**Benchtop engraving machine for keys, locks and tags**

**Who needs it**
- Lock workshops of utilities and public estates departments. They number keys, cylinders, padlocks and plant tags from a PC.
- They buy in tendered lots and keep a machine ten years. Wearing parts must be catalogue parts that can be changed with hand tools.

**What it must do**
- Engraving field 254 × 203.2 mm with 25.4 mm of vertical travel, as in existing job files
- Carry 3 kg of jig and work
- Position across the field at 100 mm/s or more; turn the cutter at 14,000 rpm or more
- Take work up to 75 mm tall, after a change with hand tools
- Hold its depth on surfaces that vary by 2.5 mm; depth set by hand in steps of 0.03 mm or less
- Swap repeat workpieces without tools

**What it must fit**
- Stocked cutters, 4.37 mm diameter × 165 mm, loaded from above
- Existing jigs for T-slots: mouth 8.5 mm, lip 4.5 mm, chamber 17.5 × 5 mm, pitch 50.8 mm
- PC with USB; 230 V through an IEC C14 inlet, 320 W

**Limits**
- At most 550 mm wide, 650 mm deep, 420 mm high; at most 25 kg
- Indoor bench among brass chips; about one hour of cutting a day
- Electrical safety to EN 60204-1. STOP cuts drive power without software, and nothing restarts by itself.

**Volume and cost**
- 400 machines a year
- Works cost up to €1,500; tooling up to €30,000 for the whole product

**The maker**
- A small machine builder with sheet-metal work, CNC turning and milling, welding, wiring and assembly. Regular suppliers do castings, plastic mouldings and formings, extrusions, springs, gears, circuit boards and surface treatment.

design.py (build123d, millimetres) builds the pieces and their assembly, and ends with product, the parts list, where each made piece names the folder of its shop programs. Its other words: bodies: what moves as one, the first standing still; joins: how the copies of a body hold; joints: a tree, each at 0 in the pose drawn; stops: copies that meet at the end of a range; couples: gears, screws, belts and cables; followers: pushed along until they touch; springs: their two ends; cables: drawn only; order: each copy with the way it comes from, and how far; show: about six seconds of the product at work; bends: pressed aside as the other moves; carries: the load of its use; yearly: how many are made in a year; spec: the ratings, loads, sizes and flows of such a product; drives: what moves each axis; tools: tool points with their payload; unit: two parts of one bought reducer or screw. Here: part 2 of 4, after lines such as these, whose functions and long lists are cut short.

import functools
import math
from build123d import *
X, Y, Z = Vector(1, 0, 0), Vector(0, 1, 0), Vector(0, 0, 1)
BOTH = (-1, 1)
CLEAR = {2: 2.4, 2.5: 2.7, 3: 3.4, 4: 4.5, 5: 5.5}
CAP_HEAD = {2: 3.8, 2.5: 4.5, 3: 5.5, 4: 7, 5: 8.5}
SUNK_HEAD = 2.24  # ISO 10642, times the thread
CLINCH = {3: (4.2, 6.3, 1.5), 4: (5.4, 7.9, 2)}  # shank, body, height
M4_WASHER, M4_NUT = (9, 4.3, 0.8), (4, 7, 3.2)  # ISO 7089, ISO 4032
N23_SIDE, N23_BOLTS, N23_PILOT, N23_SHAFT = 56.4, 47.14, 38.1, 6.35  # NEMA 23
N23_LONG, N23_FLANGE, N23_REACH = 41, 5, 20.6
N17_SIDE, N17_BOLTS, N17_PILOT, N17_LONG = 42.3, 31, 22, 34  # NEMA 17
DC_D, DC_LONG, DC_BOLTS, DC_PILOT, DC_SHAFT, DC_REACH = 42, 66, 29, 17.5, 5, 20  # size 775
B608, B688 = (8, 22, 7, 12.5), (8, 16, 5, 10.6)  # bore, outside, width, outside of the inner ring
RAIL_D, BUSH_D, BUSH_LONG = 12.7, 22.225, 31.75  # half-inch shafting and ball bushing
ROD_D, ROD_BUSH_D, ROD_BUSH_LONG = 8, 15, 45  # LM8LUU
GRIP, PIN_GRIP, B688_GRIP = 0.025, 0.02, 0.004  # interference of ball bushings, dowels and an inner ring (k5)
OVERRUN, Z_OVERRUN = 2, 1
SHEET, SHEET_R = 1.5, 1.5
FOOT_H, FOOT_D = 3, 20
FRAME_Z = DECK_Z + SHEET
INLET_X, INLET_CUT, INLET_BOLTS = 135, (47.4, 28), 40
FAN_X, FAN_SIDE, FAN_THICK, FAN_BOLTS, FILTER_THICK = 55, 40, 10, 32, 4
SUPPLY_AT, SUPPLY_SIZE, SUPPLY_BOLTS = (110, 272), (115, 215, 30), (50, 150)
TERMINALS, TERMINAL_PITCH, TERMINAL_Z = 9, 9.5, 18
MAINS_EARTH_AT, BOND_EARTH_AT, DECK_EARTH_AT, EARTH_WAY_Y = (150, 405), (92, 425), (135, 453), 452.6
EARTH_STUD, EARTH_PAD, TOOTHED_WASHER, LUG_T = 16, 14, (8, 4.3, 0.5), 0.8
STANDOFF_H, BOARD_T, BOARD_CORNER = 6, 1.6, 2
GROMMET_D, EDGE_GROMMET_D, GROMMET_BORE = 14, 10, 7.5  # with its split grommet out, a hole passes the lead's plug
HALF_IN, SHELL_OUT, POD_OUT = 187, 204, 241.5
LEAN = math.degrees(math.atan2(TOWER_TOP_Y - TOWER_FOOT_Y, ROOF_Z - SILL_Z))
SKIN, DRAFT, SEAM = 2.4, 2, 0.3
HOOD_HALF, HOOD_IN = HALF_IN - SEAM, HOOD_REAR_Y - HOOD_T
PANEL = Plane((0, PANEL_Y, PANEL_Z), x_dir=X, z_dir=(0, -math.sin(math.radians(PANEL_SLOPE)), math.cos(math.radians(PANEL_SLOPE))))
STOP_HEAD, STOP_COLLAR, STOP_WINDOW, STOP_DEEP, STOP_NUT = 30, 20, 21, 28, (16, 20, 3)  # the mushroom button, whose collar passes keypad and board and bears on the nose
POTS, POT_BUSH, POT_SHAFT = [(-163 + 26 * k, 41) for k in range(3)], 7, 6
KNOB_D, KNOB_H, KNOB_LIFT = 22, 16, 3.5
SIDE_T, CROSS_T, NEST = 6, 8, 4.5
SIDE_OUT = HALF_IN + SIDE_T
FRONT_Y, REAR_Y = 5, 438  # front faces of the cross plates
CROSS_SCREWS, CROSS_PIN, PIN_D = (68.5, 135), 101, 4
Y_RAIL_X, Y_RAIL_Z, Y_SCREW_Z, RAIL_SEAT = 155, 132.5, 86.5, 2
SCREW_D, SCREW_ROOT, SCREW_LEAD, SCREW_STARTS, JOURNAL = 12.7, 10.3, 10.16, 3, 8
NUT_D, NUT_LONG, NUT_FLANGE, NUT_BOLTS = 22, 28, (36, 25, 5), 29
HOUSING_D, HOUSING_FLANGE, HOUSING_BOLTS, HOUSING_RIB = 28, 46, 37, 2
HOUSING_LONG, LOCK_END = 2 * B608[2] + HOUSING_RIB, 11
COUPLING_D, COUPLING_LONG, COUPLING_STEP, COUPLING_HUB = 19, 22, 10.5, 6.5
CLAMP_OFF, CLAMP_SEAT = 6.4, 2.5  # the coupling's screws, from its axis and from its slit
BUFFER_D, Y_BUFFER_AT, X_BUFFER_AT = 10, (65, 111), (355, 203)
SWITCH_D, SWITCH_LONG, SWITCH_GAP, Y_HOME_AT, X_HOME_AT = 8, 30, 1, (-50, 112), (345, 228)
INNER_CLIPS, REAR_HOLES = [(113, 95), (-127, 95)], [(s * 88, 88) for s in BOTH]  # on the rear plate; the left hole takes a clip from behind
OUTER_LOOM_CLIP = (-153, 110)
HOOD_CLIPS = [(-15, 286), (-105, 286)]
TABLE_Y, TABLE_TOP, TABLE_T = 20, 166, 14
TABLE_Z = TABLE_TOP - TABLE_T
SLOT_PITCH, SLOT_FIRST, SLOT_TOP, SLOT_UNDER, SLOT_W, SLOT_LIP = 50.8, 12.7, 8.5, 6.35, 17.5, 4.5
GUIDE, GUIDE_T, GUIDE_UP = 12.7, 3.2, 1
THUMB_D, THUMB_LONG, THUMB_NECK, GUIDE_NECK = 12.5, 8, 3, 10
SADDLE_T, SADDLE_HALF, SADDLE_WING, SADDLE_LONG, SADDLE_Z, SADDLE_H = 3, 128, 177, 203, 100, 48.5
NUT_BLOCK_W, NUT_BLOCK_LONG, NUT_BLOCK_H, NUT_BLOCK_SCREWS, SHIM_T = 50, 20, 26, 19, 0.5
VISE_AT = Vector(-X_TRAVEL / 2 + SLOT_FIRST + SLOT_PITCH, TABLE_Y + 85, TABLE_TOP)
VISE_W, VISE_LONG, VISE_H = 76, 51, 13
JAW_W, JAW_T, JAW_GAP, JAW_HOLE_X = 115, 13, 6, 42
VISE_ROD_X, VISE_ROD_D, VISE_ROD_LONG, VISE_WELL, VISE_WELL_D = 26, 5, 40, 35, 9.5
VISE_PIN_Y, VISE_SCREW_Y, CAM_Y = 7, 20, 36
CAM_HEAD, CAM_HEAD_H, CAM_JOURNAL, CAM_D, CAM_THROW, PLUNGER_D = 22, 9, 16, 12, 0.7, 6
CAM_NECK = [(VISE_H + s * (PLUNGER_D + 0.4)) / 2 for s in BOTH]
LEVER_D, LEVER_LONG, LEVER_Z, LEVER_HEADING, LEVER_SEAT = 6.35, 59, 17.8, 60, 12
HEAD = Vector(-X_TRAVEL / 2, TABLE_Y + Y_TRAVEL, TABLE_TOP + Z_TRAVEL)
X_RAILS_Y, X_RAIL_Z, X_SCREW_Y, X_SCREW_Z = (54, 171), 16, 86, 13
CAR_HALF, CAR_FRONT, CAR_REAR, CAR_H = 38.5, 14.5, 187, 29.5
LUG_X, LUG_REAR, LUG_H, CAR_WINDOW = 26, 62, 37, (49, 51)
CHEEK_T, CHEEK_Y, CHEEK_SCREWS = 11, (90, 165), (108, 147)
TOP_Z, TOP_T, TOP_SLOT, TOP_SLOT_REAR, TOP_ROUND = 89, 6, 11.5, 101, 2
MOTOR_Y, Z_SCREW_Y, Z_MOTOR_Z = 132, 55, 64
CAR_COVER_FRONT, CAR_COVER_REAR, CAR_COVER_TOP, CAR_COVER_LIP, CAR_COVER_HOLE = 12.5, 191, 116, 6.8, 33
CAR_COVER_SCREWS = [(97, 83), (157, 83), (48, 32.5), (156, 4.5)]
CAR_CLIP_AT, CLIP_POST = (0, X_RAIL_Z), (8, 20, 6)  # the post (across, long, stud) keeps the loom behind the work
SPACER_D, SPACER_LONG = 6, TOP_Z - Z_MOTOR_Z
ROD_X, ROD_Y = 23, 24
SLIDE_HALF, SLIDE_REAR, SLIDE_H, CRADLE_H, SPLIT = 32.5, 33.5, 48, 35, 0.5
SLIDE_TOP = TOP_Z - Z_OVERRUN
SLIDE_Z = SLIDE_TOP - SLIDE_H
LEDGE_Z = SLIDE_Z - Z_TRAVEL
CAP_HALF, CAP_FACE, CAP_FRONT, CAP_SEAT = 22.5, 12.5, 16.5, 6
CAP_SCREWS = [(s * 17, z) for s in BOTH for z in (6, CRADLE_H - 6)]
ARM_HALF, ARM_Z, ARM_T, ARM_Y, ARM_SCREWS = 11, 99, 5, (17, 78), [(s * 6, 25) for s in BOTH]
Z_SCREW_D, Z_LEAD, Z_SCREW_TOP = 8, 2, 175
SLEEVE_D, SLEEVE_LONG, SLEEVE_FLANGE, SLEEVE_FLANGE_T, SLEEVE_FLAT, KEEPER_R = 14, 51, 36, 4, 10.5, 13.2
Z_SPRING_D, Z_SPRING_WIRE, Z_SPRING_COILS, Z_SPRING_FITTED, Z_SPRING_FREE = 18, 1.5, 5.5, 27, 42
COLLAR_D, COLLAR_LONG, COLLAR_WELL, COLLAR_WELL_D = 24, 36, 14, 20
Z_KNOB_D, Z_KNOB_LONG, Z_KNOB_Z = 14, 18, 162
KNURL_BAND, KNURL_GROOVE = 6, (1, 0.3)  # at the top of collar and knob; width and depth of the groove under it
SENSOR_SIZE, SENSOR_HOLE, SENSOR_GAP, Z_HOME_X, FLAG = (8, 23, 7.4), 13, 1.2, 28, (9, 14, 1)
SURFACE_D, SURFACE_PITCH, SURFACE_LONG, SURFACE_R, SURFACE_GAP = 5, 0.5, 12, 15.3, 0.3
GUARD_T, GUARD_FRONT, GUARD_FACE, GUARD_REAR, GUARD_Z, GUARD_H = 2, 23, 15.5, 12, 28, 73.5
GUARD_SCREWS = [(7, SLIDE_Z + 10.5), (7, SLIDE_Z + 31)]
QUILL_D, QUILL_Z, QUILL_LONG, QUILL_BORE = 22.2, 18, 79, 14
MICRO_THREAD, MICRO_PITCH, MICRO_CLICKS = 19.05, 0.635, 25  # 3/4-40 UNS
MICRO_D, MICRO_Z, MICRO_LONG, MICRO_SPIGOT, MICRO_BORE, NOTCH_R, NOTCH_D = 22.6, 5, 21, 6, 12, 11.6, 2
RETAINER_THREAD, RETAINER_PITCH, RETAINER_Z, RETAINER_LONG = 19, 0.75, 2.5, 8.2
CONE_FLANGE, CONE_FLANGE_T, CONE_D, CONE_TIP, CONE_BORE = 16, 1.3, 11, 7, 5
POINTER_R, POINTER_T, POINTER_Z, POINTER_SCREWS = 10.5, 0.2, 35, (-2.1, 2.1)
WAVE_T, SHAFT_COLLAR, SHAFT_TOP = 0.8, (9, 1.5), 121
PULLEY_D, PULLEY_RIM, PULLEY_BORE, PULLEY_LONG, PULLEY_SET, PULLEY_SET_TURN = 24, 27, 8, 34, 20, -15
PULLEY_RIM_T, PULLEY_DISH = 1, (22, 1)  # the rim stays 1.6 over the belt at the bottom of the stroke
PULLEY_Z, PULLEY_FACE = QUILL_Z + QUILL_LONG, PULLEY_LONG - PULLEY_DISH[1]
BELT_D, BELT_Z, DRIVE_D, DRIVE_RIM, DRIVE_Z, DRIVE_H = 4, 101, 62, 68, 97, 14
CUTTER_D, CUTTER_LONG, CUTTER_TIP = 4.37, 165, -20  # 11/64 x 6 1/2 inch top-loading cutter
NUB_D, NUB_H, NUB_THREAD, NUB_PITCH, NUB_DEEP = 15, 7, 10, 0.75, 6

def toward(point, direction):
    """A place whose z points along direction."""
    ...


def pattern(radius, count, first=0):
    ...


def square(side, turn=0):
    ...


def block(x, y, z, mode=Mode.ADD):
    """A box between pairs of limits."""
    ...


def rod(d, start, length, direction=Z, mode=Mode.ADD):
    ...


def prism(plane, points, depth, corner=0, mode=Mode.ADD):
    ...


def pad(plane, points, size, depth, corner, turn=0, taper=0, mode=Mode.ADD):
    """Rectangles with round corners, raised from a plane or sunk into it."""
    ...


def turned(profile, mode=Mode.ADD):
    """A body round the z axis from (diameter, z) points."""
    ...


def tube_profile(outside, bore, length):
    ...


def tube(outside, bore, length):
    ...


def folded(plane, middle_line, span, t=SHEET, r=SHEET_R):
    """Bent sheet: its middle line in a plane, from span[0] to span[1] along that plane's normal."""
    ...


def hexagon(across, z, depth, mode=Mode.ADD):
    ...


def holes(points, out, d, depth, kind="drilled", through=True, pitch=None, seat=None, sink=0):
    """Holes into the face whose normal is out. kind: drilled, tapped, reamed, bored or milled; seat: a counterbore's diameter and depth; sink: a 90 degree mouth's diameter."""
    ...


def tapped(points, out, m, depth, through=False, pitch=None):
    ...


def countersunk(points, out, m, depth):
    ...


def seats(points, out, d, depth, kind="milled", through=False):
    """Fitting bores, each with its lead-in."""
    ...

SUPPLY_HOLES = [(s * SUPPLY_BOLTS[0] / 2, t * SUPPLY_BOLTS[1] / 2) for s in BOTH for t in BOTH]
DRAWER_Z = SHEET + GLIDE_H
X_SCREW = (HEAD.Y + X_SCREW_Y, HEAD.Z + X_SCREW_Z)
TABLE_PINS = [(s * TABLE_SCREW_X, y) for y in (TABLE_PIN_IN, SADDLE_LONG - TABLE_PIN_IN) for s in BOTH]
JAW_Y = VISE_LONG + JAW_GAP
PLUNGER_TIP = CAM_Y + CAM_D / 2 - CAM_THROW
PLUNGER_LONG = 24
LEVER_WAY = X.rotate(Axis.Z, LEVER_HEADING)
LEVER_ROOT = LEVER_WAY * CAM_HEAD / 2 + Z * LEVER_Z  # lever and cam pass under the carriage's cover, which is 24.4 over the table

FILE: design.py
def make_vise_jaw():
    """Its back is y = 0; it rides 0.2 above the table."""
    with BuildPart() as jaw:
        block((-JAW_W / 2, JAW_W / 2), (0, JAW_T), (0.2, VISE_H))
        tapped([(s * VISE_ROD_X, 0, VISE_H / 2) for s in BOTH], -Y, 4, 9.5)
        tapped([(s * JAW_HOLE_X, 0, VISE_H / 2) for s in BOTH], -Y, 3, JAW_T, True)  # for a facing strip
        holes([(0, 0, VISE_H / 2)], -Y, PLUNGER_D - PIN_GRIP, PLUNGER_TIP + PLUNGER_LONG - JAW_Y, "reamed", False)
    return jaw.part


def cam_profile():
    journal, top = CAM_JOURNAL - 0.06, VISE_H + CAM_HEAD_H
    return [(0, 0.4), (journal - 1, 0.4), (journal, 0.9), (journal, VISE_H), (CAM_HEAD, VISE_H), (CAM_HEAD, top - 0.6), (CAM_HEAD - 1.2, top), (0, top)]


def make_vise_cam():
    """The eccentric neck drives the jaw's plunger, which in turn keeps the cam in. It is drawn slack: half a turn clamps, and swings the lever away from the work."""
    low, width = CAM_NECK[0], CAM_NECK[1] - CAM_NECK[0]
    with BuildPart() as cam:
        turned(cam_profile())
        rod(CAM_JOURNAL + 1, (0, 0, low), width, mode=Mode.SUBTRACT)
        rod(CAM_D, (0, -CAM_THROW, low), width)
        holes([LEVER_ROOT], LEVER_WAY, LEVER_D + 0.05, LEVER_SEAT + 2, through=False)
    return cam.part


def lever_profile():
    """Cold-drawn rod, whose full section is set in the cam with retaining compound."""
    return [(0, -LEVER_SEAT), (LEVER_D - 1.6, -LEVER_SEAT), (LEVER_D, 0.8 - LEVER_SEAT), (LEVER_D, LEVER_LONG - 0.8), (LEVER_D - 1.6, LEVER_LONG), (0, LEVER_LONG)]


def make_vise_lever():
    with BuildPart() as lever:
        turned(lever_profile())
    return lever.part


T_NUT = (VISE_PIN_Y - 7, VISE_SCREW_Y + 7)


def make_t_nut():
    """Its shoulders bear under the lips of the slot at z = 0."""
    with BuildPart() as nut:
        block((-SLOT_W / 2 + 1.25, SLOT_W / 2 - 1.25), T_NUT, (-4, 0))
        block((-SLOT_TOP / 2 + 0.25, SLOT_TOP / 2 - 0.25), T_NUT, (0, SLOT_LIP - 1))
        tapped([(0, VISE_SCREW_Y, SLOT_LIP - 1)], Z, 4, SLOT_LIP + 3, True)
        holes([(0, VISE_PIN_Y, SLOT_LIP - 1)], Z, PIN_D + 0.2, SLOT_LIP + 3)
    return nut.part


# ================================================================ carriage
CHEEK_X = CAR_HALF - CHEEK_T / 2
CHEEK_BOLTS = [(s * CHEEK_X, y) for s in BOTH for y in CHEEK_SCREWS]
RODS = [(s * ROD_X, ROD_Y) for s in BOTH]
Z_MOTOR_SCREWS = [(x, Z_SCREW_Y + y) for x, y in square(N17_BOLTS)]
DC_SCREWS = [(s * DC_BOLTS / 2, MOTOR_Y) for s in BOTH]
Z_HOME_Y = SLIDE_REAR + FLAG[2] + SENSOR_GAP
SURFACE_Y = Z_SCREW_Y + SURFACE_R
ARM_TOP = ARM_Z + ARM_T


def make_carriage_base():
    step = SLIDE_REAR + 1.5
    with BuildPart() as base:
        block((-CAR_HALF, CAR_HALF), (CAR_FRONT, CAR_REAR), (0, LEDGE_Z))
        block((-CAR_HALF, CAR_HALF), (step, CAR_REAR), (LEDGE_Z, CAR_H))
        for s in BOTH:
            block((s * LUG_X, s * CAR_HALF), (step, LUG_REAR), (CAR_H, LUG_H))
        pad(Plane.XY, [(0, MOTOR_Y - 0.5)], CAR_WINDOW, CAR_H, 9, mode=Mode.SUBTRACT)
        seats([(*p, LEDGE_Z) for p in RODS], Z, ROD_D + 0.02, RAIL_SEAT)
        holes([(*p, 0) for p in RODS], -Z, CLEAR[4], LEDGE_Z, seat=(8, 6))
        holes([(*p, 0) for p in CHEEK_BOLTS], -Z, CLEAR[4], CAR_H, seat=(8, CAR_H - 12))
        seats([(-CAR_HALF, y, X_RAIL_Z) for y in X_RAILS_Y], -X, BUSH_D - GRIP, 2 * CAR_HALF, "bored", True)
        holes([(-CAR_HALF, X_SCREW_Y, X_SCREW_Z)], -X, SCREW_D + 3.3, 2 * CAR_HALF)
        seats([(-CAR_HALF, X_SCREW_Y, X_SCREW_Z)], -X, NUT_D + 0.1, NUT_LONG + 1)
        holes([(CAR_HALF, X_SCREW_Y, X_SCREW_Z)], X, COUPLING_D + 3, 14, "milled", False)  # room for the coupling
        seats([(CAR_HALF, y, X_RAIL_Z) for y in X_RAILS_Y], X, BUSH_D - GRIP, 1, "mouth")
        tapped([(-CAR_HALF, X_SCREW_Y + s * NUT_BOLTS / 2, X_SCREW_Z) for s in BOTH], -X, 3, 9)
        for s in BOTH:
            tapped([(s * CAR_HALF, *p) for p in CAR_COVER_SCREWS[2:]], s * X, 3, 8)
        tapped([(CAR_CLIP_AT[0], CAR_REAR, CAR_CLIP_AT[1])], Y, 4, CAR_REAR - X_RAILS_Y[1] - BUSH_D / 2 + 0.3, True)
    return base.part


def make_cheek():
    with BuildPart() as cheek:
        block((-CHEEK_T / 2, CHEEK_T / 2), CHEEK_Y, (CAR_H, TOP_Z))
        pad(Plane.YZ.offset(-CHEEK_T / 2), [(sum(CHEEK_Y) / 2, (CAR_H + TOP_Z) / 2)], (55, 26), CHEEK_T, 7, mode=Mode.SUBTRACT)
        tapped([(0, y, CAR_H) for y in CHEEK_SCREWS], -Z, 4, 10)
        tapped([(0, y, TOP_Z) for y in CHEEK_SCREWS], Z, 4, 10)
        tapped([(CHEEK_T / 2, *p) for p in CAR_COVER_SCREWS[:2]], X, 3, CHEEK_T, True)
    return cheek.part


def make_top_plate():
    """The underside is z = 0."""
    with BuildPart() as plate:
        block((-CAR_HALF, CAR_HALF), (CAR_FRONT, CHEEK_Y[1]), (0, TOP_T))
        fillet(plate.edges().group_by(Axis.Y)[0].sort_by(Axis.Z)[-1], TOP_ROUND)  # the belt lies here when Z goes down with the spindle at rest
        pad(Plane.XY, [(0, TOP_SLOT_REAR / 2)], (2 * TOP_SLOT, TOP_SLOT_REAR), TOP_T, 5.5, mode=Mode.SUBTRACT)
        rod(COLLAR_D + 3, (0, Z_SCREW_Y, 0), TOP_T, mode=Mode.SUBTRACT)
        seats([(*p, 0) for p in RODS], -Z, ROD_D + 0.02, RAIL_SEAT)
        holes([(*p, 0) for p in RODS], -Z, CLEAR[4], TOP_T)
        holes([(*p, 0) for p in Z_MOTOR_SCREWS], -Z, CLEAR[3], TOP_T)
        seats([(0, MOTOR_Y, 0)], -Z, DC_PILOT + 0.1, TOP_T, through=True)
        countersunk([(*p, TOP_T) for p in CHEEK_BOLTS + DC_SCREWS], Z, 4, TOP_T)
        tapped([(Z_HOME_X, Z_HOME_Y + SENSOR_HOLE, 0)], -Z, 3, TOP_T, True)
    return plate.part


def make_motor_spacer():
    return tube(SPACER_D, CLEAR[3], SPACER_LONG)


COVER_X, COVER_BEND, COVER_LOW = CAR_HALF + SHEET, SHEET + SHEET_R, -1


def cover_flank(s):
    """The front lip, the cut-outs for rails and screw, and the holes of one side of the carriage's cover."""
    side, nose, across = s * (CAR_HALF + SHEET / 2), CAR_COVER_FRONT + SHEET / 2, Plane.YZ.offset(s * CAR_HALF)
    folded(Plane.XY, [(s * (COVER_X - CAR_COVER_LIP), nose), (side, nose), (side, CAR_COVER_FRONT + COVER_BEND + 5)], (COVER_LOW, BELT_Z + 4))
    pad(across, [((X_RAILS_Y[0] + X_SCREW_Y + 11) / 2, 0)], (X_SCREW_Y - X_RAILS_Y[0] + 29, 53), s * SHEET, 5, mode=Mode.SUBTRACT)
    pad(across, [(CAR_COVER_REAR - 9, 0)], (40, 48), s * SHEET, 5, mode=Mode.SUBTRACT)
    holes([(s * COVER_X, *p) for p in CAR_COVER_SCREWS], s * X, CLEAR[3], SHEET)


def make_carriage_cover():
    m = SHEET / 2
    side, top, front, flap = CAR_HALF + m, CAR_COVER_TOP - m, CAR_COVER_FRONT + COVER_BEND, COVER_X - COVER_BEND - 1.5
    with BuildPart() as cover:
        folded(Plane.XZ, [(-COVER_X, top), (side, top), (side, COVER_LOW)], (COVER_BEND - CAR_COVER_REAR, -front))
        folded(Plane.YZ, [(front, top), (CAR_COVER_REAR - m, top), (CAR_COVER_REAR - m, TOP_Z)], (-flap, flap))
        cover_flank(1)
        holes([(0, Z_SCREW_Y, CAR_COVER_TOP)], Z, CAR_COVER_HOLE, SHEET)
    return cover.part


def make_carriage_side():  # the cover's left wall is a piece of its own, since the brake can't close so deep a channel
    with BuildPart() as wall:
        block((-COVER_X, -CAR_HALF), (CAR_COVER_FRONT + COVER_BEND, CAR_COVER_REAR - COVER_BEND), (COVER_LOW, CAR_COVER_TOP - SHEET))
        cover_flank(-1)
    return wall.part


def make_slide():
    """The underside is z = 0, on the spindle's axis."""
    with BuildPart() as slide:
        block((-SLIDE_HALF, SLIDE_HALF), (CAR_FRONT, SLIDE_REAR), (0, SLIDE_H))
        block((-SLIDE_HALF, SLIDE_HALF), (SPLIT, CAR_FRONT), (0, CRADLE_H))
        rod(QUILL_D, (0, 0, 0), CRADLE_H, mode=Mode.SUBTRACT)
        seats([(*p, SLIDE_H) for p in RODS], Z, ROD_BUSH_D - GRIP, SLIDE_H, "bored", True)
        tapped([(*p, SLIDE_H) for p in ARM_SCREWS], Z, 4, 10)
        tapped([(x, SPLIT, z) for x, z in CAP_SCREWS], -Y, 3, 11)
        for s in BOTH:
            tapped([(s * SLIDE_HALF, y, z - SLIDE_Z) for y, z in GUARD_SCREWS], s * X, 3, 7.5)
    return slide.part


def make_home_flag():  # a steel target for the Z home sensor, which sees aluminium only from a third of the distance
    with BuildPart() as flag:
        pad(Plane.XY, [(0, 0)], FLAG[:2], FLAG[2], 1)
    return flag.part


def make_spindle_block():
    """Four screws draw it across a gap on to the spindle."""
    with BuildPart() as cap:
        half = [(CAP_FACE, -CAP_FRONT), (CAP_HALF, CAP_HALF - CAP_FACE - CAP_FRONT), (CAP_HALF, -SPLIT)]
        prism(Plane.XY, half + [(-x, y) for x, y in reversed(half)], CRADLE_H)
        rod(QUILL_D, (0, 0, 0), CRADLE_H, mode=Mode.SUBTRACT)
        holes([(x, -CAP_FRONT, z) for x, z in CAP_SCREWS], -Y, CLEAR[3], CAP_FRONT - SPLIT, seat=(6, CAP_FRONT - CAP_SEAT))
    return cap.part


def make_lift_bracket():
    """Its foot is z = 0. The sleeve lifts the arm; the spring presses it down."""
    under, top = ARM_Z - SLIDE_TOP, ARM_TOP - SLIDE_TOP
    with BuildPart() as bracket:
        block((-ARM_HALF, ARM_HALF), ARM_Y, (under, top))
        block((-ARM_HALF, ARM_HALF), (ARM_Y[0], SLIDE_REAR), (0, under))
        seats([(0, Z_SCREW_Y, under)], -Z, SLEEVE_D + 0.1, ARM_T, "bored", True)
        holes([(0, Z_SCREW_Y - KEEPER_R, under)], -Z, 4.2, ARM_T)
        tapped([(0, SURFACE_Y, under)], -Z, SURFACE_D, ARM_T, True, SURFACE_PITCH)
        holes([(*p, top) for p in ARM_SCREWS], Z, CLEAR[4], top, seat=(8, 4))
    return bracket.part


SLEEVE_THREAD, Z_NUT_D, Z_NUT_LONG = 18, 11, 16  # where the collar's thread ends; the lead nut


def sleeve_profile():
    low, seat, bore = -SLEEVE_FLANGE_T, Z_NUT_D + 0.04, Z_SCREW_D + 0.6
    return [(seat, low + 0.3), (seat + 0.6, low), (SLEEVE_FLANGE, low), (SLEEVE_FLANGE, 0), (SLEEVE_D, 0), (SLEEVE_D, SLEEVE_LONG - 0.7), (SLEEVE_D - 1.4, SLEEVE_LONG), (bore, SLEEVE_LONG),
            (bore, low + Z_NUT_LONG), (seat, low + Z_NUT_LONG)]


def make_z_sleeve():
    """The flange's top is z = 0. It holds the lead nut below, set in retaining compound, and the collar, on M14 x 1, above."""
    with BuildPart() as sleeve:
        turned(sleeve_profile())
        block((-SLEEVE_FLAT, SLEEVE_FLAT), (-SLEEVE_FLANGE, SLEEVE_FLANGE), (-SLEEVE_FLANGE_T, SLEEVE_LONG), Mode.INTERSECT)
        tapped([(0, -KEEPER_R, -SLEEVE_FLANGE_T)], -Z, 3, SLEEVE_FLANGE_T, True)
    return sleeve.part


def groove_span(top):
    return top - KNURL_BAND - KNURL_GROOVE[0], top - KNURL_BAND


def groove_under_knurl(d, top):
    (low, high), root = groove_span(top), d - 2 * KNURL_GROOVE[1]
    return [(d, low), (root, low), (root, high), (d, high)]


def collar_profile():
    return [(COLLAR_WELL_D, 0), (COLLAR_D - 1, 0), (COLLAR_D, 0.5), *groove_under_knurl(COLLAR_D, COLLAR_LONG), (COLLAR_D, COLLAR_LONG - 0.5), (COLLAR_D - 1, COLLAR_LONG),
            (SLEEVE_D, COLLAR_LONG), (SLEEVE_D, COLLAR_WELL), (COLLAR_WELL_D, COLLAR_WELL)]


def make_pressure_collar():
    with BuildPart() as collar:
        turned(collar_profile())
    return collar.part


Z_KNOB_SEAT, Z_KNOB_BORE, Z_KNOB_SET = Z_SCREW_TOP - Z_KNOB_Z, 6, 5


def z_knob_profile():
    return [(Z_KNOB_BORE + 0.82, 0), (Z_KNOB_D - 1, 0), (Z_KNOB_D, 0.5), *groove_under_knurl(Z_KNOB_D, Z_KNOB_LONG), (Z_KNOB_D, Z_KNOB_LONG - 0.8), (Z_KNOB_D - 1.6, Z_KNOB_LONG),
            (0, Z_KNOB_LONG), (0, Z_KNOB_SEAT + 1), (Z_KNOB_BORE + 0.02, Z_KNOB_SEAT + 1), (Z_KNOB_BORE + 0.02, 0.4)]


def make_z_knob():
    with BuildPart() as knob:
        turned(z_knob_profile())
        tapped([(Z_KNOB_D / 2, 0, Z_KNOB_SET)], X, 3, Z_KNOB_D / 2 - 1.5, True)
    return knob.part


def make_guard():
    side, front = SLIDE_HALF + GUARD_T / 2, GUARD_T / 2 - GUARD_FRONT
    with BuildPart() as guard:
        half = [(GUARD_FACE, front), (side, front + side - GUARD_FACE), (side, GUARD_REAR)]
        folded(Plane.XY, [(-x, y) for x, y in reversed(half)] + half, (0, GUARD_H), GUARD_T, 3)
        for s in BOTH:
            holes([(s * (SLIDE_HALF + GUARD_T), y, z - GUARD_Z) for y, z in GUARD_SCREWS], s * X, CLEAR[3], GUARD_T)
    return guard.part


# ================================================================ spindle
QUILL_THREAD, QUILL_SHOULDER, QUILL_FLAT = 8.5, 10, 21.5
# The bearings have C3 clearance, and only one ring is pressed: the lower inner one. Both outer rings slide in (H6), and the wave spring
# loads them against the lower shoulder. The upper inner ring slides down the shaft on to a spacer, and is set in retaining compound
QUILL_SEAT, SHAFT_SEAT, SHAFT_D = B688[1] + 0.008, B688[0] + B688_GRIP, B688[0] - 0.02
SPINDLE_SPACER = (10, B688[0] + 0.05, QUILL_LONG - 2 * B688[2])


def quill_profile():
    seat, relief, top = QUILL_SEAT, MICRO_THREAD - 1, QUILL_LONG - B688[2] - WAVE_T
    return [(seat + 0.6, 0), (MICRO_THREAD - 0.8, 0), (MICRO_THREAD, 0.4), (MICRO_THREAD, QUILL_THREAD), (relief, QUILL_THREAD), (relief, QUILL_SHOULDER), (QUILL_D, QUILL_SHOULDER),
            (QUILL_D, QUILL_LONG - 0.5), (QUILL_D - 1, QUILL_LONG), (seat + 0.6, QUILL_LONG), (seat, QUILL_LONG - 0.3), (seat, top), (QUILL_BORE, top), (QUILL_BORE, B688[2]), (seat, B688[2]), (seat, 0.3)]


def make_spindle_housing():
    with BuildPart() as quill:
        turned(quill_profile())
        block((-6, 6), (-QUILL_D, -POINTER_R), (QUILL_SHOULDER, QUILL_FLAT), Mode.SUBTRACT)
        tapped([(x, -POINTER_R, POINTER_Z - QUILL_Z) for x in POINTER_SCREWS], -Y, 2, 4.5, True)
    return quill.part


SHAFT_GUIDE, SHAFT_BORE = 44, 5.2  # the reamed length that guides the cutter; the bore above it
SHAFT_SEAT_LONG, SET_FLAT_R, SET_FLAT_LONG, SET_FLAT_Z = B688[2] + 1, 3.75, 6, QUILL_LONG + PULLEY_SET  # on this flat the pulley's screw ends flush with the drum


def shaft_hollow_profile():
    (collar, thick), top, guide = SHAFT_COLLAR, SHAFT_TOP - QUILL_Z, CUTTER_D + 0.03
    return [(guide, -thick), (collar, -thick), (collar, 0), (SHAFT_SEAT, 0), (SHAFT_SEAT, SHAFT_SEAT_LONG), (SHAFT_D, SHAFT_SEAT_LONG), (SHAFT_D, top - 0.4), (SHAFT_D - 0.8, top),
            (SHAFT_BORE, top), (SHAFT_BORE, SHAFT_GUIDE), (guide, SHAFT_GUIDE - 0.25)]


def make_spindle_shaft():
    with BuildPart() as shaft:
        turned(shaft_hollow_profile())
        block((-SHAFT_D, SHAFT_D), (-SHAFT_D, -SET_FLAT_R), [SET_FLAT_Z + s * SET_FLAT_LONG / 2 for s in BOTH], Mode.SUBTRACT)
    return shaft.part


def make_spindle_spacer():
    return tube(*SPINDLE_SPACER)


PULLEY_WELL = PULLEY_FACE - NUB_DEEP - 2.5


def pulley_profile():
    """A plain drum, along which the belt walks as the spindle rises and falls."""
    bore, top, rim, well = PULLEY_BORE, PULLEY_LONG, PULLEY_LONG - PULLEY_RIM_T, PULLEY_WELL
    return [(bore + 0.6, 0), (10.4, 0), (10.4, 1), (PULLEY_D - 1, 1), (PULLEY_D, 1.5), (PULLEY_D, rim), (PULLEY_RIM, rim), (PULLEY_RIM, top), (PULLEY_DISH[0], top), (PULLEY_DISH[0], PULLEY_FACE),
            (NUB_THREAD, PULLEY_FACE), (NUB_THREAD, well + 1.5), (NUB_THREAD + 0.2, well + 1.5), (NUB_THREAD + 0.2, well), (bore, well), (bore, 0.3)]


PULLEY_SET_WAY = -Y.rotate(Axis.Z, PULLEY_SET_TURN)


def make_spindle_pulley():
    """The set screw fills its hole to the drum's face, and its socket is stopped with threadlocker, so the belt runs over it."""
    with BuildPart() as pulley:
        turned(pulley_profile())
        tapped([PULLEY_SET_WAY * PULLEY_D / 2 + Z * PULLEY_SET], PULLEY_SET_WAY, 4, PULLEY_D / 2 - 2.5, True)
    return pulley.part


DRIVE_HUB, DRIVE_T, DRIVE_SET = 16, 8, 10.7


def drive_profile():
    bore = DC_SHAFT + 0.01
    return [(bore + 0.6, 0), (DRIVE_RIM - 1, 0), (DRIVE_RIM, 0.5), (DRIVE_RIM, DRIVE_T - 0.5), (DRIVE_RIM - 1, DRIVE_T), (DRIVE_HUB, DRIVE_T), (DRIVE_HUB, DRIVE_H), (bore, DRIVE_H), (bore, 0.3)]


def make_motor_pulley():
    groove = BELT_Z - DRIVE_Z
    with BuildPart() as pulley:
        turned(drive_profile())
        with BuildSketch(Plane.XZ):
            with Locations((DRIVE_D / 2 + 5, groove)):
                SlotOverall(10, BELT_D)
        revolve(axis=Axis.Z, mode=Mode.SUBTRACT)
        tapped([(DRIVE_HUB / 2, 0, DRIVE_SET)], X, 3, DRIVE_HUB / 2 - 1.5, True)
    return pulley.part


MICRO_WELL, MICRO_NOTCH, CHIP_SLOT = 10.5, 7, (7.5, 1.5, 5.5)  # chip slot: its floor, height and distance from the axis
MICRO_RAMP = 1.1  # lifts the pointer as the ring is screwed on


def micrometer_profile():
    spigot, bore = RETAINER_THREAD, MICRO_BORE
    return [(bore, 0), (spigot - 1, 0), (spigot, 0.5), (spigot, MICRO_SPIGOT - 1.5), (spigot - 1.1, MICRO_SPIGOT - 1.5), (spigot - 1.1, MICRO_SPIGOT), (MICRO_D, MICRO_SPIGOT), (MICRO_D, MICRO_LONG - MICRO_RAMP),
            (MICRO_D - 2 * MICRO_RAMP, MICRO_LONG), (MICRO_THREAD, MICRO_LONG), (MICRO_THREAD, MICRO_WELL + 1.5), (MICRO_THREAD + 0.2, MICRO_WELL + 1.5), (MICRO_THREAD + 0.2, MICRO_WELL), (bore, MICRO_WELL)]


def make_micrometer():
    floor, height, reach = CHIP_SLOT
    with BuildPart() as ring:
        turned(micrometer_profile())
        with Locations(*[(*p, MICRO_LONG) for p in pattern(NOTCH_R, MICRO_CLICKS, -90)]):
            Cylinder(NOTCH_D / 2, MICRO_NOTCH, align=(Align.CENTER, Align.CENTER, Align.MAX), mode=Mode.SUBTRACT)
        block((-MICRO_D, MICRO_D), (-MICRO_D, -reach), (floor, floor + height), Mode.SUBTRACT)
    return ring.part


RETAINER_LIP = MICRO_Z - CONE_FLANGE_T - RETAINER_Z


def retainer_profile():
    relief = RETAINER_THREAD + 0.2
    return [(CONE_D + 0.1, 0), (MICRO_D - 1.6, 0), (MICRO_D, 0.8), (MICRO_D, RETAINER_LONG - 0.4), (MICRO_D - 0.8, RETAINER_LONG), (RETAINER_THREAD, RETAINER_LONG), (RETAINER_THREAD, RETAINER_LIP + 1.5),
            (relief, RETAINER_LIP + 1.5), (relief, RETAINER_LIP), (CONE_D + 0.1, RETAINER_LIP)]


def make_retainer():
    with BuildPart() as ring:
        turned(retainer_profile())
    return ring.part


def cone_profile():
    seat = MICRO_Z - CONE_FLANGE_T
    return [(CONE_BORE, 0), (CONE_TIP, 0), (CONE_D, RETAINER_Z - 0.3), (CONE_D, seat), (CONE_FLANGE, seat), (CONE_FLANGE, MICRO_Z), (CONE_BORE, MICRO_Z)]


def make_nose_cone():
    with BuildPart() as cone:
        turned(cone_profile())
    return cone.part


def make_pointer():
    """A leaf whose tongue clicks into the micrometer's notches; its screws are at y = 0."""
    rim = MICRO_Z + MICRO_LONG - POINTER_Z
    half = [(0.45, rim - 4), (0.6, rim + 0.3), (4.2, rim + 4.5), (4.2, 3)]
    with BuildPart() as leaf:
        prism(Plane.XY, half + [(-x, y) for x, y in reversed(half)], POINTER_T)
        holes([(x, 0, POINTER_T) for x in POINTER_SCREWS], Z, 2.2, POINTER_T)
    return leaf.part


def cutter_knob_profile():
    bore, relief = CUTTER_D + 0.03, NUB_THREAD - 1.1
    return [(bore, -NUB_DEEP), (NUB_THREAD - 1, -NUB_DEEP), (NUB_THREAD, 0.5 - NUB_DEEP), (NUB_THREAD, -1.5), (relief, -1.5), (relief, 0), (NUB_D, 0), (NUB_D, NUB_H - 0.5), (NUB_D - 1, NUB_H), (bore, NUB_H)]


def make_cutter_knob():
    with BuildPart() as knob:
        turned(cutter_knob_profile())
        tapped([(0, NUB_D / 2, NUB_H / 2)], Y, 3, NUB_D / 2 - 1.2, True)
    return knob.part


def make_pressure_spring():
    return tube(Z_SPRING_D, Z_SPRING_D - 2 * Z_SPRING_WIRE, Z_SPRING_FITTED)


JAW_SPRING_D, JAW_SPRING_WIRE, JAW_SPRING_FREE = 7.6, 0.8, 24
JAW_SPRING_Y = JAW_Y - VISE_ROD_LONG
JAW_SPRING_FITTED = VISE_WELL - JAW_SPRING_Y


def make_jaw_spring():
    return tube(JAW_SPRING_D, JAW_SPRING_D - 2 * JAW_SPRING_WIRE, JAW_SPRING_FITTED)


# ================================================================ bought parts
KEY_SIZE = {2: 1.5, 2.5: 2, 3: 2.5, 4: 3, 5: 4}


def shank(m, length):
    return [(0, -length), (0.77 * m, -length), (m, 0.12 * m - length)]


def make_screw(standard, m, length):
    with BuildPart() as screw:
        if standard == "ISO4762":
            head, top = CAP_HEAD[m], m
            turned(shank(m, length) + [(m, 0), (head, 0), (head, 0.9 * m), (head - 0.17 * m, m), (0, m)])
        elif standard == "ISO7380":
            head, top = 1.9 * m, 0.55 * m
            turned(shank(m, length) + [(m, 0), (head, 0), (head, 0.08 * m), (0.91 * head, 0.22 * m), (0.7 * head, 0.41 * m), (0.42 * head, top), (0, top)])
        elif standard == "ISO10642":
            head, top = SUNK_HEAD * m, 0
            turned(shank(m, length) + [(m, (m - head) / 2), (head, 0), (0, 0)])
        else:
            top = 0
            turned(shank(m, length) + [(m, 0), (0, 0)])
        hexagon(KEY_SIZE[m] * {"ISO4762": 1, "ISO4026": 0.62}.get(standard, 0.8), top, -0.4 * m, Mode.SUBTRACT)
    return screw.part


def make_shoulder_screw(d, length, m, thread):
    """The head bears at z = 0."""
    with BuildPart() as screw:
        turned(shank(m, length + thread) + [(m, -length), (d - 0.02, -length), (d - 0.02, 0), (1.75 * d, 0), (1.75 * d, 0.75 * d), (0, 0.75 * d)])
        hexagon(d / 2, 0.75 * d, -d / 2, Mode.SUBTRACT)
    return screw.part


def make_thumb_screw(neck):
    with BuildPart() as screw:
        turned(shank(4, THUMB_LONG) + [(4, 0), (8, 0), (8, neck), (THUMB_D, neck), (THUMB_D, neck + 3.5), (THUMB_D - 1, neck + 4), (0, neck + 4)])
    return screw.part


def make_nut(m, across, height):
    with BuildPart() as nut:
        hexagon(across, 0, height)
        rod(m, (0, 0, 0), height, mode=Mode.SUBTRACT)
    return nut.part


def make_lock_nut(m):
    across, hexagon_high, high = {3: (5.5, 2.4, 4), 4: (7, 3.2, 5), 8: (13, 6.8, 9.2)}[m]  # ISO 10511
    with BuildPart() as nut:
        add(make_nut(m, across, hexagon_high))
        turned([(m, hexagon_high), (0.94 * across, hexagon_high), (0.8 * across, high), (m, high)])
    return nut.part


def make_clinch_nut(m):
    neck, body, height = CLINCH[m]
    with BuildPart() as nut:
        turned([(m, -0.9), (neck, -0.9), (neck, 0), (body, 0), (body, height), (m, height)])
    return nut.part


def make_pin(d, length):
    with BuildPart() as pin:
        turned([(0, 0), (0.8 * d, 0), (d, 0.1 * d), (d, length - 0.1 * d), (0.8 * d, length), (0, length)])
    return pin.part

def make_diamond_pin(d, length, seat):
    """Above its seat it bears only along x."""
    with BuildPart() as pin:
        add(make_pin(d, length))
        for s in BOTH:
            prism(Plane.XY.offset(seat), [(-2 * d / 3, 0), (0, s * d / 3), (2 * d / 3, 0), (2 * d / 3, s * d), (-2 * d / 3, s * d)], length - seat, mode=Mode.SUBTRACT)
    return pin.part


def make_stud(length):
    with BuildPart() as stud:
        turned([(0, 0), (4, 0), (4, length - 0.5), (3.1, length), (0, length)])
    return stud.part


def make_clip_post():
    across, length, stud = CLIP_POST
    with BuildPart() as post:
        hexagon(across, 0, length)
        turned(shank(4, stud) + [(4, 0), (0, 0)])
        holes([(0, 0, length)], Z, 4, length / 2)
    return post.part


def make_toothed_washer():
    with BuildPart() as washer:
        turned(tube_profile(*TOOTHED_WASHER))
        with PolarLocations(TOOTHED_WASHER[0] / 2, 10):
            Box(2, 0.6, 4 * TOOTHED_WASHER[2], mode=Mode.SUBTRACT)
    return washer.part


def make_earth_lug():
    with BuildPart() as lug:
        turned(tube_profile(8, 4.3, LUG_T))
        block((-2, 2), (3, 9), (0, LUG_T))
        rod(4, (0, 8, 2), 8, Y)
    return lug.part


def make_foot(d, height):
    with BuildPart() as foot:
        turned([(0, -height), (0.84 * d, -height), (d, 0), (0, 0)])
    return foot.part


def make_buffer(height):
    with BuildPart() as buffer:
        turned(shank(4, 5.5) + [(4, 0), (BUFFER_D, 0), (BUFFER_D, height - 1), (BUFFER_D - 2, height), (0, height)])
    return buffer.part


def make_grommet(hole, panel):
    with BuildPart() as grommet:
        turned([(GROMMET_BORE, -panel - 1.5), (hole - 0.5, -panel - 1.5), (hole + 1.2, -panel), (hole, -panel), (hole, 0), (hole + 3, 0), (hole + 3, 1.5), (GROMMET_BORE, 1.5)])
    return grommet.part


CLIP_T, CLIP_REACH = 1.2, 10


def make_clip(d):
    """A P-clip: the screw is at the origin, the cable runs along x at y = CLIP_REACH."""
    centre = (-4.5, CLIP_REACH, d / 2 + CLIP_T)
    with BuildPart() as clip:
        block((-4.5, 4.5), (-4.5, CLIP_REACH), (0, 2 * CLIP_T))
        rod(d + 2 * CLIP_T, centre, 9, X)
        rod(d, centre, 9, X, Mode.SUBTRACT)
        rod(CLEAR[4], (0, 0, 0), 2 * CLIP_T, mode=Mode.SUBTRACT)
    return clip.part


def ball_track(d, width):
    """The row of balls, as a ridge of the outer ring in a groove of the inner one."""
    return [(d - sunk, share * width) for sunk, share in ((0, 0.3), (1, 0.4), (1, 0.6), (0, 0.7))]


def make_inner_ring(size):
    bore, _, width, ring = size
    with BuildPart() as part:
        turned([(bore, 0), (ring, 0), *ball_track(ring, width), (ring, width), (bore, width)])
    return part.part


def make_outer_ring(size):
    _, outside, width, ring = size
    land, bore = (ring + outside) / 2 + 0.6, ring + 0.06
    with BuildPart() as part:
        turned([(land, 0), (outside, 0), (outside, width), (land, width), (land, width - 0.3), (bore, width - 0.3), *reversed(ball_track(bore, width)), (bore, 0.3), (land, 0.3)])
    return part.part


def make_bushing(shaft, outside, length):
    with BuildPart() as bushing:
        turned([(shaft + 0.03, 0), (outside - 1, 0), (outside, 0.5), (outside, length - 0.5), (outside - 1, length), (shaft + 0.03, length)])
    return bushing.part


def threaded(d, root, lead, starts, z, length):
    """A right-handed trapezoidal thread: its cross-section, twisted along z."""
    share, turn = (0, 0.3, 0.5, 0.8, 1), 2 * math.pi / starts
    radii = (d / 2, d / 2, root / 2, root / 2, d / 2)
    spot = lambda r, a: (r * math.cos(a), r * math.sin(a), z)
    with BuildLine() as outline:
        for k in range(starts):
            for a, b, r, s in zip(share, share[1:], radii, radii[1:]):
                points = [spot(r + (s - r) * f / 4, turn * (k + a + (b - a) * f / 4)) for f in range(5)]
                ThreePointArc(points[::2]) if r == s else Spline(points)
    one = Solid.extrude_linear_with_rotation(Face(outline.wire()), (0, 0, z), (0, 0, lead), 360)
    floor, *flanks, roof = one.faces().sort_by(Axis.Z)
    turns = int(length // lead)
    skin = [floor, *(Pos(0, 0, k * lead) * f for k in range(turns) for f in flanks), Pos(0, 0, (turns - 1) * lead) * roof]
    add(Solid(Shell(skin)))
    return z + turns * lead


def make_leadscrew(length):
    """From the shoulder that bears on the fixed bearing, at z = 0, to the coupling's end."""
    neck, tail = length - COUPLING_STEP + 1, -HOUSING_LONG - LOCK_END
    with BuildPart() as screw:
        end = threaded(SCREW_D, SCREW_ROOT, SCREW_LEAD, SCREW_STARTS, 3, neck - 3.5)
        turned([(0, tail), (JOURNAL - 1.2, tail), (JOURNAL, tail + 0.6), (JOURNAL, 0), (11.5, 0), (11.5, 2), (SCREW_ROOT - 0.4, 2), (SCREW_ROOT - 0.4, 3), (0, 3)])
        turned([(0, end), (SCREW_ROOT - 0.4, end), (SCREW_ROOT - 0.4, neck), (JOURNAL, neck), (JOURNAL, length - 0.4), (JOURNAL - 0.8, length), (0, length)])
        hexagon(4, tail, 5, Mode.SUBTRACT)  # a key holds the screw while its lock nut is tightened
    return screw.part


CLAMPS = (COUPLING_HUB / 2, COUPLING_LONG - COUPLING_HUB / 2)


def make_coupling():
    """A flexible beam coupling; a screw from +x draws each slit hub shut."""
    screw, motor, relief, far, r = JOURNAL + 0.01, N23_SHAFT + 0.01, JOURNAL + 0.6, COUPLING_LONG - COUPLING_HUB, COUPLING_D / 2
    with BuildPart() as coupling:
        turned([(screw + 0.8, 0), (COUPLING_D - 1, 0), (COUPLING_D, 0.5), (COUPLING_D, COUPLING_LONG - 0.5), (COUPLING_D - 1, COUPLING_LONG), (motor + 0.8, COUPLING_LONG), (motor, COUPLING_LONG - 0.4),
                (motor, far), (relief, far), (relief, COUPLING_HUB), (screw, COUPLING_HUB), (screw, 0.4)])
        for z, s in ((COUPLING_HUB, 1), (COUPLING_LONG / 2 - 0.25, -1), (far - 0.5, 1)):
            block((-r, r), (-s * r / 2, s * r), (z, z + 0.5), Mode.SUBTRACT)
        for hub in ((0, COUPLING_HUB), (far, COUPLING_LONG)):
            block((-0.4, 0.4), (0, r), hub, Mode.SUBTRACT)
        holes([(r, CLAMP_OFF, z) for z in CLAMPS], X, CLEAR[2.5], r, seat=(CAP_HEAD[2.5] + 0.3, r - CLAMP_SEAT))
        holes([(0, CLAMP_OFF, z) for z in CLAMPS], X, 2.5, r)
    return coupling.part


def make_lead_nut():
    """The flange bears at z = 0; the sprung halves that take up the play are inside the body."""
    across, flats, thick = NUT_FLANGE
    bore = SCREW_D + 0.1
    with BuildPart() as nut:
        turned([(bore, -NUT_LONG), (NUT_D - 1, -NUT_LONG), (NUT_D, 0.5 - NUT_LONG), (NUT_D, 0), (across, 0), (across, thick), (bore, thick)])
        block((-across, across), (-flats / 2, flats / 2), (-NUT_LONG, thick), Mode.INTERSECT)
        holes([(s * NUT_BOLTS / 2, 0, thick) for s in BOTH], Z, CLEAR[3], thick)
    return nut.part


def make_stepper():
    """The face is z = 0; the shaft points to +z."""
    with BuildPart() as motor:
        pad(Plane.XY, [(0, 0)], (N23_SIDE, N23_SIDE), -N23_LONG, 4)
        pad(Plane.XY.offset(-N23_FLANGE), square(N23_SIDE), (19, 19), N23_FLANGE - N23_LONG, 4.5, mode=Mode.SUBTRACT)
        rod(N23_PILOT, (0, 0, 0), 1.6)
        holes([(*p, 0) for p in square(N23_BOLTS)], Z, 5, N23_FLANGE)
        rod(N23_SHAFT + 0.06, (0, 0, 1.6), 10, -Z, Mode.SUBTRACT)
        rod(30.6, (0, 0, -8), 26, -Z, Mode.SUBTRACT)
    return motor.part


SHAFT_FLAT = 0.5


def make_stepper_rotor():
    with BuildPart() as rotor:
        turned([(0, -33.9), (30, -33.9), (30, -8.1), (N23_SHAFT, -8.1), (N23_SHAFT, N23_REACH), (0, N23_REACH)])
        block((N23_SHAFT / 2 - SHAFT_FLAT, N23_SHAFT), (-5, 5), (N23_REACH - 15, N23_REACH), Mode.SUBTRACT)
    return rotor.part


def make_z_motor():
    with BuildPart() as motor:
        pad(Plane.XY, [(0, 0)], (N17_SIDE, N17_SIDE), -N17_LONG, 5)
        rod(N17_PILOT, (0, 0, 0), 2)
        rod(Z_SCREW_D + 0.06, (0, 0, 2), 10, -Z, Mode.SUBTRACT)
        rod(22.6, (0, 0, -7), 20, -Z, Mode.SUBTRACT)
        holes([(*p, 0) for p in square(N17_BOLTS)], Z, 3, 5)
    return motor.part


def make_z_screw():
    """The Z motor's rotor, whose shaft is the lead screw."""
    shoulder, shows = Z_KNOB_Z - Z_MOTOR_Z, 18 * Z_LEAD
    with BuildPart() as rotor:
        threaded(Z_SCREW_D, Z_SCREW_D - 1.6, Z_LEAD, 1, shoulder - shows, shows)
        turned([(0, -26.9), (22, -26.9), (22, -7.1), (Z_SCREW_D, -7.1), (Z_SCREW_D, shoulder - shows - 1), (Z_KNOB_BORE, shoulder - shows - 1), (Z_KNOB_BORE, shoulder - shows), (0, shoulder - shows)])
        rod(Z_KNOB_BORE, (0, 0, shoulder), Z_KNOB_SEAT)
    return rotor.part


def make_spindle_motor():
    with BuildPart() as motor:
        turned([(0, -DC_LONG - 4), (15, -DC_LONG - 4), (15, -DC_LONG), (DC_D, -DC_LONG), (DC_D, -48), (DC_D + 2, -48), (DC_D + 2, -14), (DC_D, -14), (DC_D, 0), (DC_PILOT, 0), (DC_PILOT, 4.5),
                (DC_SHAFT + 0.06, 4.5), (DC_SHAFT + 0.06, -10), (28.6, -10), (28.6, -52), (0, -52)])
        holes([(s * DC_BOLTS / 2, 0, 0) for s in BOTH], Z, 4, 7)
        for s in BOTH:
            block((s * 15, s * 15.6), (-2.4, 2.4), (-DC_LONG - 7, -DC_LONG))
    return motor.part


def make_spindle_motor_rotor():
    with BuildPart() as rotor:
        turned([(0, -51.9), (28, -51.9), (28, -10.1), (DC_SHAFT, -10.1), (DC_SHAFT, DC_REACH + 3), (0, DC_REACH + 3)])
    return rotor.part


def make_belt():
    small, large = (PULLEY_D + BELT_D) / 2, (DRIVE_D + BELT_D) / 2
    lean = math.asin((large - small) / MOTOR_Y)
    near, far = [[(s * r * math.cos(lean), y - r * math.sin(lean)) for s in BOTH] for r, y in ((small, 0), (large, MOTOR_Y))]
    with BuildPart() as belt:
        with BuildLine() as path:
            Line(near[1], far[1])
            ThreePointArc(far[1], (0, MOTOR_Y + large), far[0])
            Line(far[0], near[0])
            ThreePointArc(near[0], (0, -small), near[1])
        with BuildSketch(Plane(near[1], z_dir=Vector(far[1]) - Vector(near[1]))):
            Circle(BELT_D / 2)
        sweep(path=path.wire())
    return belt.part


def make_cutter():
    """A half-round engraving point, tip at z = 0."""
    with BuildPart() as cutter:
        turned([(0, 0), (0.4, 0), (CUTTER_D, 3.4), (CUTTER_D, CUTTER_LONG), (0, CUTTER_LONG)])
        block((-3, 3), (0.1, 3), (0, 8), Mode.SUBTRACT)
    return cutter.part


def make_home_switch():
    """The sensing face is z = 0; the body is below."""
    with BuildPart() as switch:
        turned([(0, -SWITCH_LONG), (SWITCH_D, -SWITCH_LONG), (SWITCH_D, -0.5), (SWITCH_D - 1, 0), (0, 0)])
    return switch.part


def make_sensor():
    """It hangs under z = 0 and looks toward -y."""
    width, length, height = SENSOR_SIZE
    with BuildPart() as sensor:
        block((-width / 2, width / 2), (0, length), (-height, 0))
        holes([(0, SENSOR_HOLE, -height)], -Z, 3.2, height, seat=(6, 3))
    return sensor.part


def make_surface_sensor():
    """The sensing face is z = 0; the body is above."""
    with BuildPart() as sensor:
        turned([(0, 0), (SURFACE_D - 0.6, 0), (SURFACE_D, 0.3), (SURFACE_D, SURFACE_LONG), (0, SURFACE_LONG)])
    return sensor.part


def make_supply():
    width, length, height = SUPPLY_SIZE
    with BuildPart() as supply:
        block((-width / 2, width / 2), (-length / 2, length / 2), (0, height))
        block((-width / 2 + 2, width / 2 - 2), (length / 2 - 14, length / 2), (TERMINAL_Z, height), Mode.SUBTRACT)
        pad(Plane.XY.offset(TERMINAL_Z), [(TERMINAL_PITCH * (k - TERMINALS / 2), length / 2 - 7.5) for k in range(TERMINALS + 1)], (1, 14), 6, 0.2)  # barriers between the terminals
        pad(Plane.XY.offset(height), [(x, -10) for x in range(-45, 46, 9)], (4, 160), -1, 1.9, mode=Mode.SUBTRACT)
        holes([(*p, 0) for p in SUPPLY_HOLES], -Z, 4, 6)
    return supply.part


INLET_DEEP = 28


def make_inlet():
    """IEC 60320 C14 with fuse drawer and rocker switch. The flange bears at z = 0."""
    width, height = INLET_CUT
    with BuildPart() as inlet:
        pad(Plane.XY, [(0, 0)], (width + 10, height + 4), 3, 4)
        pad(Plane.XY, [(0, 0)], (14, INLET_BOLTS + 9), 3, 5)
        pad(Plane.XY, [(0, 0)], (width - 0.4, height - 0.4), -INLET_DEEP, 1.5)
        prism(Plane.XY.offset(3), [(-22, -12), (-10, -12), (-5.5, -7.5), (-5.5, 7.5), (-10, 12), (-22, 12)], -17, mode=Mode.SUBTRACT)
        for x, y in ((-16, -7), (-16, 7), (-12, 0)):
            block((x - 2, x + 2), (y - 1, y + 1), (-14, 0))
        pad(Plane.XY.offset(3), [(1, 0)], (8, 24), 1, 1)
        prism(Plane.YZ.offset(9), [(-9, 3), (9, 3), (9, 7), (-9, 4)], 12)
        holes([(0, s * INLET_BOLTS / 2, 3) for s in BOTH], Z, CLEAR[3], 3)
    return inlet.part


def make_fan():
    with BuildPart() as fan:
        pad(Plane.XY, [(0, 0)], (FAN_SIDE, FAN_SIDE), FAN_THICK, 3)
        rod(FAN_SIDE - 2.5, (0, 0, 0), FAN_THICK, mode=Mode.SUBTRACT)
        rod(19, (0, 0, 0), 2)
        for size in ((FAN_SIDE - 1, 2), (2, FAN_SIDE - 1)):
            pad(Plane.XY, [(0, 0)], size, 1.5, 0.2)
        rod(3, (0, 0, 2), 6)
        holes([(*p, FAN_THICK) for p in square(FAN_BOLTS)], Z, CLEAR[3], FAN_THICK)
    return fan.part


def make_fan_rotor():
    with BuildPart() as rotor:
        turned([(3.06, 2.1), (19, 2.1), (19, 9.5), (0, 9.5), (0, 8.1), (3.06, 8.1)])
        with PolarLocations(13.3, 7):
            with Locations((0, 0, 5.8)):
                Box(9, 7, 0.8, rotation=(35, 0, 0))
    return rotor.part


def make_fan_filter():
    with BuildPart() as grille:
        pad(Plane.XY, [(0, 0)], (FAN_SIDE + 4, FAN_SIDE + 4), FILTER_THICK, 3)
        pad(Plane.XY, [(4 * k, 0) for k in range(-3, 4)], (3, 25), FILTER_THICK, 1, mode=Mode.SUBTRACT)
        holes([(*p, FILTER_THICK) for p in square(FAN_BOLTS)], Z, CLEAR[3], FILTER_THICK)
    return grille.part


def make_stop_button():
    """Its collar bears on the nose at z = 0."""
    m = STOP_NUT[0]
    with BuildPart() as mushroom:
        turned([(0, -STOP_DEEP), (m - 2, -STOP_DEEP), (m - 2, -12), (m, -12), (m, 0), (STOP_COLLAR, 0), (STOP_COLLAR, 9), (STOP_HEAD, 12), (STOP_HEAD, 21), (STOP_HEAD - 6, 25), (0, 25)])
    return mushroom.part


def make_pot():
    """Its shoulder bears behind the panel at z = 0."""
    with BuildPart() as pot:
        turned([(0, -9), (17, -9), (17, 0), (POT_BUSH, 0), (POT_BUSH, 6.5), (4.06, 6.5), (4.06, -3), (8, -3), (8, -5), (0, -5)])
        block((-7.5, 7.5), (-15, -6), (-3, -1.5))
    return pot.part


def make_pot_shaft():
    with BuildPart() as shaft:
        turned([(0, -4.9), (7.8, -4.9), (7.8, -3.1), (4, -3.1), (4, 6.6), (POT_SHAFT, 6.6), (POT_SHAFT, 16), (0, 16)])
    return shaft.part


def make_speed_knob():
    seat = 16 - SKIN - KNOB_LIFT
    with BuildPart() as knob:
        turned([(14, 0), (KNOB_D, 0), (KNOB_D, 3), (KNOB_D - 2.5, 4.5), (KNOB_D - 4.5, KNOB_H - 1), (KNOB_D - 6.5, KNOB_H), (0, KNOB_H), (0, seat), (POT_SHAFT - 0.04, seat), (POT_SHAFT - 0.04, 3.5), (14, 3.5)])
        with Locations(*[(*p, 4.5) for p in pattern(KNOB_D / 2 - 0.2, 10)]):
            Cylinder(2.4, KNOB_H, align=(Align.CENTER, Align.CENTER, Align.MIN), mode=Mode.SUBTRACT)
        block((-0.5, 0.5), (1, KNOB_D / 2), (KNOB_H - 0.4, KNOB_H), Mode.SUBTRACT)
    return knob.part


# ================================================================ places
def placed(point, z_dir, x_dir):
    return Location(Plane(Vector(point), x_dir=x_dir, z_dir=z_dir))


def in_head(x, y, z):
    return HEAD + Vector(x, y, z)


def on_table(x, y, z):
    return Vector(x, TABLE_Y + y, z)


def in_vise(x, y, z):
    return VISE_AT + Vector(x, y, z)


FLOOR_Z = FOOT_H + SHEET
BOARD_Z = FOOT_H + DRAWER_Z + STANDOFF_H
EARTH_PLACES = [placed((*MAINS_EARTH_AT, FLOOR_Z), Z, Y), placed((*BOND_EARTH_AT, FLOOR_Z), Z, X), placed((*DECK_EARTH_AT, FRAME_Z), Z, Y)]
LUG_PLACES = [p * Pos(0, 0, TOOTHED_WASHER[2] + M4_NUT[2]) for p in EARTH_PLACES]  # over a toothed washer and a nut of the stud's own
FRONT_IN, REAR_OUT = FRONT_Y + CROSS_T, REAR_Y + CROSS_T
HOME_CORNER = Vector(HEAD.X, HEAD.Y, TABLE_TOP + GUIDE_UP)
# X, then Y: each leadscrew's shoulder, its housing's flange and its motor's face
SCREW_PLACES = [placed((-HALF_IN, *X_SCREW), X, Z), placed((0, FRONT_Y + SIDE_T, Y_SCREW_Z), Y, Z)]
HOUSING_PLACES = [placed((-SIDE_OUT, *X_SCREW), -X, Y), placed((0, FRONT_Y, Y_SCREW_Z), -Y, Z)]
MOTOR_PLACES = [placed((SIDE_OUT, *X_SCREW), -X, Y.rotate(Axis.X, -LEAN)), placed((0, REAR_OUT, Y_SCREW_Z), -Y, Z)]
ROTOR_PLACES = [placed(m.position, -way, Z) for m, way in zip(MOTOR_PLACES, (X, Y))]
COUPLING_PLACES = [placed(m.position - way * (N23_REACH + COUPLING_STEP), way, Z) for m, way in zip(MOTOR_PLACES, (X, Y))]
X_SCREW_LONG, Y_SCREW_LONG = [(c.position - s.position).length + COUPLING_STEP - 1 for c, s in zip(COUPLING_PLACES, SCREW_PLACES)]
BEARING_PLACES = [h * Pos(0, 0, z - SIDE_T) for h in HOUSING_PLACES for z in (0, B608[2] + HOUSING_RIB)]
NUT_PLACES = [placed(in_head(-CAR_HALF, X_SCREW_Y, X_SCREW_Z), -X, Y), placed(on_table(0, (SADDLE_LONG - NUT_BLOCK_LONG) / 2, Y_SCREW_Z), -Y, X)]
SWITCH_PLACES = [toward((HEAD.X - COVER_X - OVERRUN - SWITCH_GAP, *X_HOME_AT), X), toward((Y_HOME_AT[0], TABLE_Y - OVERRUN - SWITCH_GAP, Y_HOME_AT[1]), Y)]
SWITCH_NUT_PLACES = [toward((-SIDE_OUT, *X_HOME_AT), -X), toward((Y_HOME_AT[0], FRONT_Y, Y_HOME_AT[1]), -Y)]
Z_HOME_PLACE = Pos(in_head(Z_HOME_X, Z_HOME_Y, TOP_Z))
CLIP_POST_PLACE = placed(in_head(CAR_CLIP_AT[0], CAR_REAR, CAR_CLIP_AT[1]), Y, X)
LOOM_CLIP_PLACES = [CLIP_POST_PLACE * Pos(0, 0, CLIP_POST[1]), *(placed((x, HOOD_IN, z), -Y, X) for x, z in HOOD_CLIPS), placed((OUTER_LOOM_CLIP[0], REAR_OUT, OUTER_LOOM_CLIP[1]), Y, Z)]
LEAD_CLIP_PLACES = [*(placed((x, REAR_Y, z), -Y, -X) for x, z in INNER_CLIPS), placed((REAR_HOLES[0][0], REAR_OUT, REAR_HOLES[0][1]), Y, X)]
# The table's dowels are a round one and a diamond one, which bears only across the line between them.
TABLE_PIN_LONG, TABLE_PIN_SEAT = 16, 6.5
ROUND_PIN_AT, DIAMOND_PIN_AT = [on_table(*p, TABLE_Z - TABLE_PIN_SEAT) for p in TABLE_PINS[::3]]
SPINDLE_BEARING_PLACES = [Pos(in_head(0, 0, z)) for z in (QUILL_Z, PULLEY_Z - B688[2])]
POT_PLACES = [PANEL.location * Pos(*p) for p in POTS]
X_BUFFER_H, REAR_BUFFER_H, FRONT_BUFFER_H = 18, 10, 5
